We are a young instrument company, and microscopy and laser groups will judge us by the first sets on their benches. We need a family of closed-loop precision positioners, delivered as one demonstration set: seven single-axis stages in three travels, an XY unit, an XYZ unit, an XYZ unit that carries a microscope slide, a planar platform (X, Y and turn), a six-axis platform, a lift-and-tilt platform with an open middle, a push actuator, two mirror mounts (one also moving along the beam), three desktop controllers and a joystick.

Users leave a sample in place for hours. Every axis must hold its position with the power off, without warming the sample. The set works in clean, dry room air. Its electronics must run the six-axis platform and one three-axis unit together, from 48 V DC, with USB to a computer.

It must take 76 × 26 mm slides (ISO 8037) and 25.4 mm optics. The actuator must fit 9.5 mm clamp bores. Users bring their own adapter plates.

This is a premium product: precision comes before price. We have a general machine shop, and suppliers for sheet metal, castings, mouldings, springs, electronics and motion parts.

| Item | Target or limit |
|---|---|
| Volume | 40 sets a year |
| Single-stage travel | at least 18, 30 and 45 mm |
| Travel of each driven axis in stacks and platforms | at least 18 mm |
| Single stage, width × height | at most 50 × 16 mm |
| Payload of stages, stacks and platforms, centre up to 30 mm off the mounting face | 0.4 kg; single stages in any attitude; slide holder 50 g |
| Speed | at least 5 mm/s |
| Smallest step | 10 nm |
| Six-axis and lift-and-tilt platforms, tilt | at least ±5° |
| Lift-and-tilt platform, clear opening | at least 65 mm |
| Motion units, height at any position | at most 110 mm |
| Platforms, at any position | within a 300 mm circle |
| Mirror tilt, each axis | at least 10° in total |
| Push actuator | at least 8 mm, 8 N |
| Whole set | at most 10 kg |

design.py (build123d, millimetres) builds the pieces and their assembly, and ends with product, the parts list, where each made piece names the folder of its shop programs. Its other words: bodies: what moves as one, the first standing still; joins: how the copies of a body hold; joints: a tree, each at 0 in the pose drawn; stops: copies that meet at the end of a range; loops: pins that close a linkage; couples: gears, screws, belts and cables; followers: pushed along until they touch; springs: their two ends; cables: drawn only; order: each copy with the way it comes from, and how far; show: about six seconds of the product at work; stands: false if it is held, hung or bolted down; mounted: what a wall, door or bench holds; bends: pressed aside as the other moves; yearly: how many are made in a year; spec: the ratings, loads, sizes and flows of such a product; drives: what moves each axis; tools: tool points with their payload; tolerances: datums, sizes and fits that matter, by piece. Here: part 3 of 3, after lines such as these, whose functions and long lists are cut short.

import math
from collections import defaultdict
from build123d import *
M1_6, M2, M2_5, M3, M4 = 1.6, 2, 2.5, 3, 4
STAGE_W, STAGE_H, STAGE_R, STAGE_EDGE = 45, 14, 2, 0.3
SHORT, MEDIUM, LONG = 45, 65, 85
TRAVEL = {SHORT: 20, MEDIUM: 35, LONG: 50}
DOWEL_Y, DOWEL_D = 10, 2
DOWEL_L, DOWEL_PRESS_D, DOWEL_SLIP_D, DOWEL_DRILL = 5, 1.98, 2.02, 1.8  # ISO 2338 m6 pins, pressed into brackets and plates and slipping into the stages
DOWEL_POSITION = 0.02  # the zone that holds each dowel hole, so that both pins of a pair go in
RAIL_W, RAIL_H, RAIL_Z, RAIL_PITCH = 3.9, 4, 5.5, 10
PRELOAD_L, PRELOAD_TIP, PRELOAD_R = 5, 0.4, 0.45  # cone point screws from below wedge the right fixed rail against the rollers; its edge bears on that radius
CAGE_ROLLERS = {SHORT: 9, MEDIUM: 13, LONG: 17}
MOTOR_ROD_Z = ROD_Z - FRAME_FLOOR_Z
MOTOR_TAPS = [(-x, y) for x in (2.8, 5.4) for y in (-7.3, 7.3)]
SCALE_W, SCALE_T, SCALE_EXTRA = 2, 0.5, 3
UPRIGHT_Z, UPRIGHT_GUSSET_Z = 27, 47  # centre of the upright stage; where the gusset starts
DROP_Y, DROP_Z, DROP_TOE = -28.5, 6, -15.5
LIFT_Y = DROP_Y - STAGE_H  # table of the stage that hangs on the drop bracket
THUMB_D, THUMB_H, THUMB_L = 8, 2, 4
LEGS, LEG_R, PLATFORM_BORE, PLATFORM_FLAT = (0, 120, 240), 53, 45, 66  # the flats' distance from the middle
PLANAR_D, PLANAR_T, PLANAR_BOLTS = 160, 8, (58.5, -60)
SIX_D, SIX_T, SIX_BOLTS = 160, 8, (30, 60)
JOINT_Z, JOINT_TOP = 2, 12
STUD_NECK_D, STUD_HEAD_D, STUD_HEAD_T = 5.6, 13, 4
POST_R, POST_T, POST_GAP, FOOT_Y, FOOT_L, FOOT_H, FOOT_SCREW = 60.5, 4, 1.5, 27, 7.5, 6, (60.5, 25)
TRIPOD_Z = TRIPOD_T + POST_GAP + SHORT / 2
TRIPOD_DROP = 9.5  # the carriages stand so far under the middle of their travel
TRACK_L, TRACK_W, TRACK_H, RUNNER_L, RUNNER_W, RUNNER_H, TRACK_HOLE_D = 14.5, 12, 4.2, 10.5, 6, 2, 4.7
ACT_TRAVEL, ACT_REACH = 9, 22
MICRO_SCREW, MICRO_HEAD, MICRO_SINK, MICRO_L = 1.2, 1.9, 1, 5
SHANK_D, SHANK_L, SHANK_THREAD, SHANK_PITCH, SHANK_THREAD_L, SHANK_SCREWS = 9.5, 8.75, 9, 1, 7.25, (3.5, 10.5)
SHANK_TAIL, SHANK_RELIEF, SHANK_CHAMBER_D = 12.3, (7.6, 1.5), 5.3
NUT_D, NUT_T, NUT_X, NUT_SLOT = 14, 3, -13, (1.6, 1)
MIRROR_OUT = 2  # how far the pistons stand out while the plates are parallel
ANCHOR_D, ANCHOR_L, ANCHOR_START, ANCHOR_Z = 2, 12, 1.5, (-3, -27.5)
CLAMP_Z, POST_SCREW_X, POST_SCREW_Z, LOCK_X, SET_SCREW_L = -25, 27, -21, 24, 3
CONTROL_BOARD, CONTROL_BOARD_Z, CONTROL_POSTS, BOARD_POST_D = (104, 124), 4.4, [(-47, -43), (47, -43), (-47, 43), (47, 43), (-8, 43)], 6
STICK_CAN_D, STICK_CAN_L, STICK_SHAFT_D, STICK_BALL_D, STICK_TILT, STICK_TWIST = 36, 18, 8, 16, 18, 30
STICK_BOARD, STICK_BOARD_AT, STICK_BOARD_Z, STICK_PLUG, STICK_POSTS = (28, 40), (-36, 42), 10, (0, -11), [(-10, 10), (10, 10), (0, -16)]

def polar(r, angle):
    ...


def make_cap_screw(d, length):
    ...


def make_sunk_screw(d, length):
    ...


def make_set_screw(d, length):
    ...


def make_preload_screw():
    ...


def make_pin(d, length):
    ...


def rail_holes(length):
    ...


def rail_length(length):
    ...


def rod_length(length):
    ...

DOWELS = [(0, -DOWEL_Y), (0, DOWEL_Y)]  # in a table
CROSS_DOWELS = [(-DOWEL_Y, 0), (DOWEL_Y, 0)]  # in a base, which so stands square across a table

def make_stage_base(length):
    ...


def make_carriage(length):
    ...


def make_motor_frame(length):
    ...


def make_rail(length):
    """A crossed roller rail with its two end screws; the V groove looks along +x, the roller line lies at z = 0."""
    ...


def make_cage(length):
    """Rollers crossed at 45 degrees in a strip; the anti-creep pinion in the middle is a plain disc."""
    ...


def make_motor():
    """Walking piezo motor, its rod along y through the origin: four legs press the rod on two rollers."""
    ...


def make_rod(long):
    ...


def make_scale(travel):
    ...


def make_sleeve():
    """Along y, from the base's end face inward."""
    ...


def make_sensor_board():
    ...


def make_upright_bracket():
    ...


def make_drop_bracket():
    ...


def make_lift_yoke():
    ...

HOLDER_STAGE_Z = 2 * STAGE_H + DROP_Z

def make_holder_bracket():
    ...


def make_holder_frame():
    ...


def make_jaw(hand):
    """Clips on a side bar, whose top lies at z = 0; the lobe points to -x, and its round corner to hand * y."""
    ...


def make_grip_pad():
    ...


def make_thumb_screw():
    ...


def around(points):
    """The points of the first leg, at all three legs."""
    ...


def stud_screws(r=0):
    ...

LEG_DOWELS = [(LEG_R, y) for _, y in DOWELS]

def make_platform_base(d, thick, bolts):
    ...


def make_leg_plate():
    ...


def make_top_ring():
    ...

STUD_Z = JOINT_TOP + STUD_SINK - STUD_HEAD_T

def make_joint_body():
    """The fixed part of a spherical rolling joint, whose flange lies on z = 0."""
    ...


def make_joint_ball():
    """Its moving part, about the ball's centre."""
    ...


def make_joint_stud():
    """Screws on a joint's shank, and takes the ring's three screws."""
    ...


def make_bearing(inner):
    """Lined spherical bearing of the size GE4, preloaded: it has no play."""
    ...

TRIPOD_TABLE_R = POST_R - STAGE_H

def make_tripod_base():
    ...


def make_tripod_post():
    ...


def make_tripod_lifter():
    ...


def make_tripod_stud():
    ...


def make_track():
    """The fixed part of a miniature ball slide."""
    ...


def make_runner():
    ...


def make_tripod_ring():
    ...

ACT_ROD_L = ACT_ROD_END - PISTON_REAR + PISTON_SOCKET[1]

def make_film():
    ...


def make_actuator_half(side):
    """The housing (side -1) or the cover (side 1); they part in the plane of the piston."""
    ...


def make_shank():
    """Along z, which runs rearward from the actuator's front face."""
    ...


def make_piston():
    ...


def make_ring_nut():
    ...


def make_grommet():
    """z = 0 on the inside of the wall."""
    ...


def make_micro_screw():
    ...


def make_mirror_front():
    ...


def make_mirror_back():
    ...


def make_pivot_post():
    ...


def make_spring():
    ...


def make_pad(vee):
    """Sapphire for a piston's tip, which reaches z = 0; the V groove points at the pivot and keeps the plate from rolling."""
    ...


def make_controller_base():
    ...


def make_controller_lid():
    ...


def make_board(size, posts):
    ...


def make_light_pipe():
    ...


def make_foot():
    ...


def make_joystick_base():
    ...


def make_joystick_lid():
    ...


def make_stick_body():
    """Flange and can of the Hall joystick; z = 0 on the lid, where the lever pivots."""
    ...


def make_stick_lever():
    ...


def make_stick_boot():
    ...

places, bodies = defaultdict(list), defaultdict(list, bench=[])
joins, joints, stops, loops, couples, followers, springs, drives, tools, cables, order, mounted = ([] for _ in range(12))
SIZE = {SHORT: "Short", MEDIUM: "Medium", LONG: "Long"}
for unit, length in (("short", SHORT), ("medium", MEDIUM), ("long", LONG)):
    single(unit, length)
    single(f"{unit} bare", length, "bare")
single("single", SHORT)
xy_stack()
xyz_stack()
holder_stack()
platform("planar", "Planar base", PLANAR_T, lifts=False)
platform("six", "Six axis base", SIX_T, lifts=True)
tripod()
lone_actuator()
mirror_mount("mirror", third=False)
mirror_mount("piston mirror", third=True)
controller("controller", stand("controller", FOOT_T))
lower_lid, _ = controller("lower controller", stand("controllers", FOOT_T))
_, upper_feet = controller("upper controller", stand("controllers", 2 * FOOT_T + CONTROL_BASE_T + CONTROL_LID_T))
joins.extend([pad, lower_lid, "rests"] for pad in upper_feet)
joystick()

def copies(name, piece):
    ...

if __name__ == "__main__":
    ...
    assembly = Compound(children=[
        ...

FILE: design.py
        *copies("Medium base bare", make_stage_base(MEDIUM)),  # Medium base bare
        *copies("Medium carriage", make_carriage(MEDIUM)),  # Medium carriage
        *copies("Medium carriage bare", make_carriage(MEDIUM)),  # Medium carriage bare
        *copies("Medium motor frame", make_motor_frame(MEDIUM)),  # Medium motor frame
        *copies("Medium motor frame bare", make_motor_frame(MEDIUM)),  # Medium motor frame bare
        *copies("Medium rail", make_rail(MEDIUM)),  # Medium rail
        *copies("Medium cage", make_cage(MEDIUM)),  # Medium cage
        *copies("Medium rod", make_rod(rod_length(MEDIUM))),  # Medium rod
        *copies("Medium scale", make_scale(TRAVEL[MEDIUM])),  # Medium scale
        *copies("Long base gold", make_stage_base(LONG)),  # Long base gold
        *copies("Long base bare", make_stage_base(LONG)),  # Long base bare
        *copies("Long carriage", make_carriage(LONG)),  # Long carriage
        *copies("Long carriage bare", make_carriage(LONG)),  # Long carriage bare
        *copies("Long motor frame", make_motor_frame(LONG)),  # Long motor frame
        *copies("Long motor frame bare", make_motor_frame(LONG)),  # Long motor frame bare
        *copies("Long rail", make_rail(LONG)),  # Long rail
        *copies("Long cage", make_cage(LONG)),  # Long cage
        *copies("Long rod", make_rod(rod_length(LONG))),  # Long rod
        *copies("Long scale", make_scale(TRAVEL[LONG])),  # Long scale
        *copies("Motor", make_motor()),  # Motor
        *copies("Strong motor", make_motor()),  # Strong motor
        *copies("Strong rod", make_rod(rod_length(SHORT))),  # Strong rod
        *copies("Cable sleeve", make_sleeve()),  # Cable sleeve
        *copies("Cable grommet", make_grommet()),  # Cable grommet
        *copies("Sensor board", make_sensor_board()),  # Sensor board
        *copies("Upright bracket", make_upright_bracket()),  # Upright bracket
        *copies("Drop bracket", make_drop_bracket()),  # Drop bracket
        *copies("Lift yoke", make_lift_yoke()),  # Lift yoke
        *copies("Holder bracket", make_holder_bracket()),  # Holder bracket
        *copies("Holder frame", make_holder_frame()),  # Holder frame
        *copies("Left jaw", make_jaw(1)),  # Left jaw
        *copies("Right jaw", make_jaw(-1)),  # Right jaw
        *copies("Planar base", make_platform_base(PLANAR_D, PLANAR_T, PLANAR_BOLTS)),  # Planar base
        *copies("Six axis base", make_platform_base(SIX_D, SIX_T, SIX_BOLTS)),  # Six axis base
        *copies("Leg plate", make_leg_plate()),  # Leg plate
        *copies("Top ring", make_top_ring()),  # Top ring
        *copies("Tripod base", make_tripod_base()),  # Tripod base
        *copies("Tripod post", make_tripod_post()),  # Tripod post
        *copies("Tripod lifter", make_tripod_lifter()),  # Tripod lifter
        *copies("Tripod ring", make_tripod_ring()),  # Tripod ring
        *copies("Actuator housing", make_actuator_half(-1)),  # Actuator housing
        *copies("Actuator cover", make_actuator_half(1)),  # Actuator cover
        *copies("Mirror back", make_mirror_back()),  # Mirror back
        *copies("Mirror front", make_mirror_front()),  # Mirror front
        *copies("Controller lid", make_controller_lid()),  # Controller lid
        *copies("Joystick lid", make_joystick_lid()),  # Joystick lid
        *copies("Controller base", make_controller_base()),  # Controller base
        *copies("Joystick base", make_joystick_base()),  # Joystick base
        *copies("Joint body", make_joint_body()),  # Joint body
        *copies("Joint ball", make_joint_ball()),  # Joint ball
        *copies("Joint stud", make_joint_stud()),  # Joint stud
        *copies("Tripod stud", make_tripod_stud()),  # Tripod stud
        *copies("Piston", make_piston()),  # Piston
        *copies("Pivot post", make_pivot_post()),  # Pivot post
        *copies("Shank", make_shank()),  # Shank
        *copies("Ring nut", make_ring_nut()),  # Ring nut
        *copies("Return spring", make_spring()),  # Return spring
        *copies("Controller board", make_board(CONTROL_BOARD, CONTROL_POSTS)),  # Controller board
        *copies("Joystick board", make_board(STICK_BOARD, STICK_POSTS)),  # Joystick board
        *copies("Actuator rod", make_rod(ACT_ROD_L)),  # Actuator rod
        *copies("Actuator scale", make_scale(ACT_TRAVEL)),  # Actuator scale
        *copies("Bearing outer ring", make_bearing(inner=False)),  # Bearing outer ring
        *copies("Bearing inner ring", make_bearing(inner=True)),  # Bearing inner ring
        *copies("Slide track", make_track()),  # Slide track
        *copies("Slide runner", make_runner()),  # Slide runner
        *copies("Flat pad", make_pad(vee=False)),  # Flat pad
        *copies("Vee pad", make_pad(vee=True)),  # Vee pad
        *copies("Anchor pin", make_pin(ANCHOR_D, ANCHOR_L)),  # Anchor pin
        *copies("Dowel pin", make_pin(DOWEL_D, DOWEL_L)),  # Dowel pin
        *copies("Grip pad", make_grip_pad()),  # Grip pad
        *copies("Preload screw", make_preload_screw()),  # Preload screw
        *copies("Insulating film", make_film()),  # Insulating film
        *copies("Light pipe", make_light_pipe()),  # Light pipe
        *copies("Rubber foot", make_foot()),  # Rubber foot
        *copies("Stick body", make_stick_body()),  # Stick body
        *copies("Stick lever", make_stick_lever()),  # Stick lever
        *copies("Stick boot", make_stick_boot()),  # Stick boot

        *copies("Thumb screw", make_thumb_screw()),  # Thumb screw
        *copies("Screw M1.2x5", make_micro_screw()),  # Screw M1.2x5
        *copies("Sunk screw M1.6x4", make_sunk_screw(M1_6, 4)),  # Sunk screw M1.6x4
        *copies("Screw M1.6x3", make_cap_screw(M1_6, 3)),  # Screw M1.6x3
        *copies("Screw M1.6x4", make_cap_screw(M1_6, 4)),  # Screw M1.6x4
        *copies("Screw M1.6x6", make_cap_screw(M1_6, 6)),  # Screw M1.6x6
        *copies("Screw M1.6x8", make_cap_screw(M1_6, 8)),  # Screw M1.6x8
        *copies("Screw M2x5", make_cap_screw(M2, 5)),  # Screw M2x5
        *copies("Screw M2x6", make_cap_screw(M2, 6)),  # Screw M2x6
        *copies("Ring screw M1.6x6", make_cap_screw(M1_6, 6)),  # Ring screw M1.6x6
        *copies("Bright screw M2x4", make_cap_screw(M2, 4)),  # Bright screw M2x4
        *copies("Sunk screw M2x5", make_sunk_screw(M2, 5)),  # Sunk screw M2x5
        *copies("Sunk screw M2x8", make_sunk_screw(M2, 8)),  # Sunk screw M2x8
        *copies("Sunk screw M2x10", make_sunk_screw(M2, 10)),  # Sunk screw M2x10
        *copies("Sunk screw M3x8", make_sunk_screw(M3, 8)),  # Sunk screw M3x8
        *copies("Sunk screw M3x16", make_sunk_screw(M3, 16)),  # Sunk screw M3x16
        *copies("Sunk screw M3x25", make_sunk_screw(M3, 25)),  # Sunk screw M3x25
        *copies("Optic screw", make_set_screw(M2, SET_SCREW_L)),  # Optic screw
        *copies("Set screw M2x2", make_set_screw(M2, 2)),  # Set screw M2x2
        *copies("Set screw M2x3", make_set_screw(M2, SET_SCREW_L)),  # Set screw M2x3
    ])

ALU, STAINLESS, HARD_STAINLESS = "aluminium 6061-T6", "stainless steel 303", "stainless steel 420"
BLACK, GOLD, BARE, BRIGHT, BLACK_PLASTIC = "#2b2b2d anodised aluminium", "#c9ac45 anodised aluminium", "#d9d5cd anodised aluminium", "stainless steel", "#262628 plastic"
MOTOR, STRONG_MOTOR = "piezo walking motor 48 V 5 N with ceramic rod", "piezo walking motor 48 V 10 N with ceramic rod"
ROLLING_JOINT, BEARING = "spherical rolling joint, preloaded, flange 25, shank M4", "spherical plain bearing 4 x 12 x 5, PTFE lined, preloaded"
BALL_SLIDE = "miniature ball slide 12 x 4, preloaded, stroke 4"
JOYSTICK = "Hall joystick 5 V, three axes, two buttons, spring return"
PITCH = {MICRO_SCREW: 0.25, M1_6: 0.35, M2: 0.4, M2_5: 0.45, M3: 0.5, M4: 0.7, SHANK_THREAD: SHANK_PITCH}


def thread(d, start, end, male=False):
    return {"male": male, "d": d, "pitch": PITCH[d], "from": start, "to": end}


def steel_unit(name, grams, threads=()):
    return {"bought": name, "material": HARD_STAINLESS, "finish": BRIGHT, "grams": round(grams, 2), "threads": list(threads)}


def guide(length):
    return f"crossed roller guide 8.5 x 4 x {rail_length(length)} with anti-creep rack"


def rail(length):
    return steel_unit(guide(length), 0.112 * rail_length(length), [thread(M1_6, (0, y, -RAIL_H / 2), (0, y, RAIL_H / 2)) for y in rail_holes(length)])


def cage(length):
    return steel_unit(guide(length), 0.04 * CAGE_ROLLERS[length])


def motor(name):
    return steel_unit(name, 7, [thread(MICRO_SCREW, (x, y, -MOTOR_ROD_Z), (x, y, 3 - MOTOR_ROD_Z)) for x, y in MOTOR_TAPS])


def rod(name, long):
    return {"bought": name, "material": "ceramic", "finish": "#e8e2d0 plastic", "grams": round(0.023 * long, 2)}


def scale(travel):
    return {"bought": f"reflective glass scale 2 x {travel + SCALE_EXTRA}", "material": "glass", "finish": "chrome", "grams": round(0.0025 * travel, 2)}


def sleeve(name):
    return {"bought": name, "material": "TPU", "finish": "black rubber", "grams": 0.06}


def dowel_places(points):
    """Each point lies on the axis of a dowel hole; the holes of a face are drilled in one set-up."""
    return {"general": "ISO 2768-mK", "features": [{"at": p, "size": "H7", "position": DOWEL_POSITION} for p in points]}


def tolerances():
    deep = DOWEL_L / 4
    underside = [(x, y, deep) for x, y in CROSS_DOWELS]
    table = [(x, y, STAGE_H - deep) for x, y in DOWELS]
    points = {name: underside if "base" in name else table for name in places if name.split()[0] in SIZE.values() and name.split()[1] in ("base", "carriage")}
    points.update({
        "Upright bracket": underside + [(x, deep - STAGE_W / 2, UPRIGHT_Z) for x, _ in CROSS_DOWELS],
        "Drop bracket": underside + [(x, DROP_Y + deep, DROP_Z) for x, _ in CROSS_DOWELS],
        "Lift yoke": [(0, LIFT_Y - deep, DROP_Z + z) for _, z in DOWELS],
        "Holder bracket": [(0, LIFT_Y - deep, HOLDER_STAGE_Z + z) for _, z in DOWELS],
        "Leg plate": underside,
        "Planar base": [(x, y, PLANAR_T - deep) for x, y in around(LEG_DOWELS)],
        "Six axis base": [(x, y, SIX_T - deep) for x, y in around(LEG_DOWELS)],
        "Tripod post": [(POST_R + deep, y, TRIPOD_Z) for y, _ in CROSS_DOWELS],
        "Tripod lifter": [(TRIPOD_TABLE_R - deep, 0, TRIPOD_Z - TRIPOD_DROP + z) for _, z in DOWELS],
    })
    seat = {"general": "ISO 2768-mK", "features": [{"at": (SHANK_D / 2, 0, -SHANK_L / 2), "size": "h7"}]}  # the face by which a mount holds the actuator
    return {**{name: dowel_places(at) for name, at in points.items()}, "Shank": seat}


def pose(x, y, z):
    half = TRAVEL[SHORT] / 2
    move = {"single": y * half, "actuator": -abs(x) * ACT_TRAVEL, "stick.tilt": x * STICK_TILT / 2, "stick.lean": y * STICK_TILT / 2}
    for unit, length in (("short", SHORT), ("medium", MEDIUM), ("long", LONG)):
        move.update({unit: y * TRAVEL[length] / 2, f"{unit} bare": -y * TRAVEL[length] / 2})
    for unit in ("xy", "xyz", "holder"):
        move.update({f"{unit} x": 0.6 * x * half, f"{unit} y": y * half})
    move.update({"xyz z": -z * half, "holder z": z * half})
    for k, angle in enumerate(LEGS, 1):
        cos, sin = polar(1, angle)
        tangent = 4 * (x * sin - y * cos) + 2 * z
        move.update({f"planar {k} x": tangent, f"six {k} x": tangent, f"six {k} z": 5 * z + 2 * (x * cos + y * sin)})
    for k, share in enumerate((x, y, z), 1):
        move[f"tripod {k}"] = -(12 * abs(x) + 3 * share)
    stroke = lambda share: share * (5 if share > 0 else MIRROR_OUT / 2)
    move.update({"mirror tilt": stroke(x), "mirror swing": stroke(y), "piston mirror tilt": stroke(y), "piston mirror swing": stroke(x), "piston mirror piston": 3 * max(min(x, y), 0)})
    return {name: round(value, 2) for name, value in move.items()}


SHOW = [{"move": pose(*shares), "seconds": 1.4} for shares in ((1, 1, 1), (-1, 1, -0.5), (-1, -1, 1), (1, -1, -0.9), (0, 0, 0))]

# Electrics. Each controller takes 48 V from a 1.25 A mains adapter at a 5.5 x 2.1 jack rated 48 V, through a 0.63 A fuse, a series diode and a soft start.
# 45 V motor rail, smoothed: for each axis a quad half bridge that shuts off on overcurrent or heat and is off in reset, with a current shunt and four coils; 0.12 A an axis,
# and 0.09 A peak a phase (0.4 uF at 1.6 kHz). 5 V rail: step-down converter, 0.3 A, for the read heads. 3.3 V rail: regulator, 0.1 A, for the microcontroller,
# the RS-485 transceivers and the green light.
# Each motor's five-wire lead ends in a keyed plug on its sensor board, where the read head turns the position into a number. The board comes soldered to its
# screened cable (four phases, return, 5 V, ground, an RS-485 pair), which runs 2 m to a latching ix Industrial plug; it is drawn as far as its sleeve
# A controller drives any three axes at a time. The two stacked ones drive the six-axis platform in step: their link sockets share clock, commands and a stop line.
# There are no brakes, fans or stop buttons: a motor locks without power. The joystick and its board run on 5 V, 0.1 A from USB.
# On the controller and the joystick, a TVS array behind the USB socket leads discharges on the data pair to ground.
product = {
    "name": "Piezo positioner family",
    "yearly": 40,
    "pieces": {
        "Short base gold": {"folder": "short_base", "material": ALU, "finish": GOLD},
        "Short base bare": {"folder": "short_base", "material": ALU, "finish": BARE},
        "Short base black": {"folder": "short_base", "material": ALU, "finish": BLACK},
        "Short carriage": {"folder": "short_carriage", "material": ALU, "finish": BLACK},
        "Short carriage bare": {"folder": "short_carriage", "material": ALU, "finish": BARE},
        "Short motor frame": {"folder": "short_motor_frame", "material": ALU, "finish": BLACK},
        "Short motor frame bare": {"folder": "short_motor_frame", "material": ALU, "finish": BARE},
        "Short rail": rail(SHORT),
        "Short cage": cage(SHORT),
        "Short rod": rod(MOTOR, rod_length(SHORT)),
        "Short scale": scale(TRAVEL[SHORT]),
        "Medium base gold": {"folder": "medium_base", "material": ALU, "finish": GOLD},
        "Medium base bare": {"folder": "medium_base", "material": ALU, "finish": BARE},
        "Medium carriage": {"folder": "medium_carriage", "material": ALU, "finish": BLACK},
        "Medium carriage bare": {"folder": "medium_carriage", "material": ALU, "finish": BARE},
        "Medium motor frame": {"folder": "medium_motor_frame", "material": ALU, "finish": BLACK},
        "Medium motor frame bare": {"folder": "medium_motor_frame", "material": ALU, "finish": BARE},
        "Medium rail": rail(MEDIUM),
        "Medium cage": cage(MEDIUM),
        "Medium rod": rod(MOTOR, rod_length(MEDIUM)),
        "Medium scale": scale(TRAVEL[MEDIUM]),
        "Long base gold": {"folder": "long_base", "material": ALU, "finish": GOLD},
        "Long base bare": {"folder": "long_base", "material": ALU, "finish": BARE},
        "Long carriage": {"folder": "long_carriage", "material": ALU, "finish": BLACK},
        "Long carriage bare": {"folder": "long_carriage", "material": ALU, "finish": BARE},
        "Long motor frame": {"folder": "long_motor_frame", "material": ALU, "finish": BLACK},
        "Long motor frame bare": {"folder": "long_motor_frame", "material": ALU, "finish": BARE},
        "Long rail": rail(LONG),
        "Long cage": cage(LONG),
        "Long rod": rod(MOTOR, rod_length(LONG)),
        "Long scale": scale(TRAVEL[LONG]),
        "Motor": motor(MOTOR),
        "Strong motor": motor(STRONG_MOTOR),
        "Strong rod": rod(STRONG_MOTOR, rod_length(SHORT)),
        "Cable sleeve": sleeve("strain relief with foot, moulded on the screened 3 mm axis cable"),
        "Cable grommet": sleeve("strain relief with flange, moulded on the screened 3 mm axis cable"),
        "Sensor board": {"folder": "sensor_board", "material": "FR4", "finish": "green plastic"},
        "Upright bracket": {"folder": "upright_bracket", "material": ALU, "finish": BLACK},
        "Drop bracket": {"folder": "drop_bracket", "material": ALU, "finish": BLACK},
        "Lift yoke": {"folder": "lift_yoke", "material": ALU, "finish": BLACK},
        "Holder bracket": {"folder": "holder_bracket", "material": ALU, "finish": BLACK},
        "Holder frame": {"folder": "holder_frame", "material": ALU, "finish": BLACK},
        "Left jaw": {"folder": "left_jaw", "material": ALU, "finish": BLACK},
        "Right jaw": {"folder": "right_jaw", "material": ALU, "finish": BLACK},
        "Planar base": {"folder": "planar_base", "material": ALU, "finish": BLACK},
        "Six axis base": {"folder": "six_axis_base", "material": ALU, "finish": BLACK},
        "Leg plate": {"folder": "leg_plate", "material": ALU, "finish": BLACK},
        "Top ring": {"folder": "top_ring", "material": ALU, "finish": BLACK},
        "Tripod base": {"folder": "tripod_base", "material": ALU, "finish": BLACK},
        "Tripod post": {"folder": "tripod_post", "material": ALU, "finish": BLACK},
        "Tripod lifter": {"folder": "tripod_lifter", "material": ALU, "finish": BLACK},
        "Tripod ring": {"folder": "tripod_ring", "material": ALU, "finish": BLACK},
        "Actuator housing": {"folder": "actuator_housing", "material": ALU, "finish": BLACK},
        "Actuator cover": {"folder": "actuator_cover", "material": ALU, "finish": BLACK},
        "Mirror back": {"folder": "mirror_back", "material": ALU, "finish": BLACK},
        "Mirror front": {"folder": "mirror_front", "material": ALU, "finish": BLACK},
        "Controller lid": {"folder": "controller_lid", "material": ALU, "finish": BLACK},
        "Joystick lid": {"folder": "joystick_lid", "material": ALU, "finish": BLACK},
        "Controller base": {"folder": "controller_base", "material": ALU, "finish": GOLD},
        "Joystick base": {"folder": "joystick_base", "material": ALU, "finish": GOLD},
        "Joint body": steel_unit(ROLLING_JOINT, 14),
        "Joint ball": steel_unit(ROLLING_JOINT, 6, [thread(M4, (0, 0, STUD_Z - JOINT_Z), (0, 0, STUD_Z - JOINT_Z + STUD_HEAD_T - 0.5), male=True)]),
        "Joint stud": {"folder": "joint_stud", "material": STAINLESS, "finish": BRIGHT},
        "Tripod stud": {"folder": "tripod_stud", "material": STAINLESS, "finish": BRIGHT},
        "Piston": {"folder": "piston", "material": HARD_STAINLESS, "finish": BRIGHT},
        "Pivot post": {"folder": "pivot_post", "material": HARD_STAINLESS, "finish": BRIGHT},
        "Shank": {"folder": "shank", "material": STAINLESS, "finish": BRIGHT, "threads": [thread(SHANK_THREAD, (0, 0, -SHANK_L - SHANK_THREAD_L), (0, 0, -SHANK_L - SHANK_RELIEF[1]), male=True)]},
        "Ring nut": {"folder": "ring_nut", "material": STAINLESS, "finish": BRIGHT, "threads": [thread(SHANK_THREAD, (0, 0, 0), (0, 0, NUT_T))]},
        "Return spring": {"folder": "return_spring", "material": "stainless steel 304", "finish": BRIGHT},
        "Controller board": {"folder": "controller_board", "material": "FR4", "finish": "green plastic"},
        "Joystick board": {"folder": "joystick_board", "material": "FR4", "finish": "green plastic"},
        "Actuator rod": rod(STRONG_MOTOR, ACT_ROD_L),
        "Actuator scale": scale(ACT_TRAVEL),
        "Bearing outer ring": steel_unit(BEARING, 1.7),
        "Bearing inner ring": steel_unit(BEARING, 1.2),
        "Slide track": steel_unit(BALL_SLIDE, 3.5, [thread(M1_6, (x, y, TRACK_H), (x, y, RUNNER_H + 0.1)) for x, y in stud_screws()]),
        "Slide runner": steel_unit(BALL_SLIDE, 1),
        "Flat pad": {"bought": "sapphire disc 8 x 1.5", "material": "glass", "finish": "clear", "grams": 0.3},
        "Vee pad": {"bought": "sapphire V block 7 x 3.3", "material": "glass", "finish": "clear", "grams": 0.3},
        "Anchor pin": {"bought": "ISO2338 2x12"},
        "Dowel pin": {"bought": "ISO2338 2x5"},
        "Grip pad": {"bought": "self-adhesive silicone pad 2.9 x 1.5 x 1.2", "material": "silicone", "finish": "black rubber", "grams": 0.01},
        "Preload screw": steel_unit("cone point set screw ISO 4027 M1.6 x 5", 0.06, [thread(M1_6, (0, 0, 0), (0, 0, 0.6 - PRELOAD_L), male=True)]),
        "Insulating film": {"bought": "self-adhesive polyester insulating film 0.1", "material": "PET", "finish": "white plastic", "grams": 0.01},
        "Light pipe": {"bought": "light pipe 2.4 x 3.5", "material": "PC", "finish": "#7be03c plastic", "grams": 0.04},
        "Rubber foot": {"bought": "FOOT 10x1.5"},
        "Stick body": {"bought": JOYSTICK, "material": "PA6-GF30", "finish": BLACK_PLASTIC, "grams": 60},
        "Stick lever": {"bought": JOYSTICK, "material": "PA6-GF30", "finish": BLACK_PLASTIC, "grams": 35},
        "Stick boot": {"bought": JOYSTICK, "material": "rubber", "finish": "black rubber", "grams": 7},
        "Thumb screw": steel_unit("knurled thumb screw M3 x 4, head 8", 0.9, [thread(M3, (0, 0, 0), (0, 0, -THUMB_L), male=True)]),
        "Screw M1.2x5": steel_unit("cross recessed pan head screw M1.2 x 5", 0.06, [thread(MICRO_SCREW, (0, 0, 0), (0, 0, -MICRO_L), male=True)]),
        "Sunk screw M1.6x4": steel_unit("cross recessed countersunk screw ISO 7046 M1.6 x 4", 0.07, [thread(M1_6, (0, 0, -0.7), (0, 0, -4), male=True)]),
        "Screw M1.6x3": {"bought": "ISO4762 M1.6x3"},
        "Screw M1.6x4": {"bought": "ISO4762 M1.6x4"},
        "Screw M1.6x6": {"bought": "ISO4762 M1.6x6", "finish": BRIGHT},
        "Screw M1.6x8": {"bought": "ISO4762 M1.6x8"},
        "Screw M2x5": {"bought": "ISO4762 M2x5"},
        "Screw M2x6": {"bought": "ISO4762 M2x6"},
        "Ring screw M1.6x6": {"bought": "ISO4762 M1.6x6"},
        "Bright screw M2x4": {"bought": "ISO4762 M2x4", "finish": BRIGHT},
        "Sunk screw M2x5": {"bought": "ISO10642 M2x5", "finish": BRIGHT},
        "Sunk screw M2x8": {"bought": "ISO10642 M2x8", "finish": BRIGHT},
        "Sunk screw M2x10": {"bought": "ISO10642 M2x10", "finish": BRIGHT},
        "Sunk screw M3x8": {"bought": "ISO10642 M3x8", "finish": BRIGHT},
        "Sunk screw M3x16": {"bought": "ISO10642 M3x16", "finish": BRIGHT},
        "Sunk screw M3x25": {"bought": "ISO10642 M3x25", "finish": BRIGHT},
        "Optic screw": steel_unit("set screw with nylon tip M2 x 3", 0.05, [thread(M2, (0, 0, 0), (0, 0, -SET_SCREW_L), male=True)]),
        "Set screw M2x2": {"bought": "ISO4026 M2x2"},
        "Set screw M2x3": {"bought": "ISO4026 M2x3"},
    },
    "bodies": bodies, "joins": joins, "joints": joints, "stops": stops, "loops": loops, "couples": couples, "followers": followers,
    "springs": springs, "drives": drives, "tools": tools, "cables": cables, "order": order,
    "bends": [["Stick boot-1", "Stick lever-1"]],
    "stands": False, "mounted": mounted,  # what is screwed to the bench; controllers, joystick, the loose actuator and the three-actuator mount only stand on it
    "tolerances": tolerances(),
    "show": SHOW,
    "spec": {"grams": 8300, "volts": 48},
}
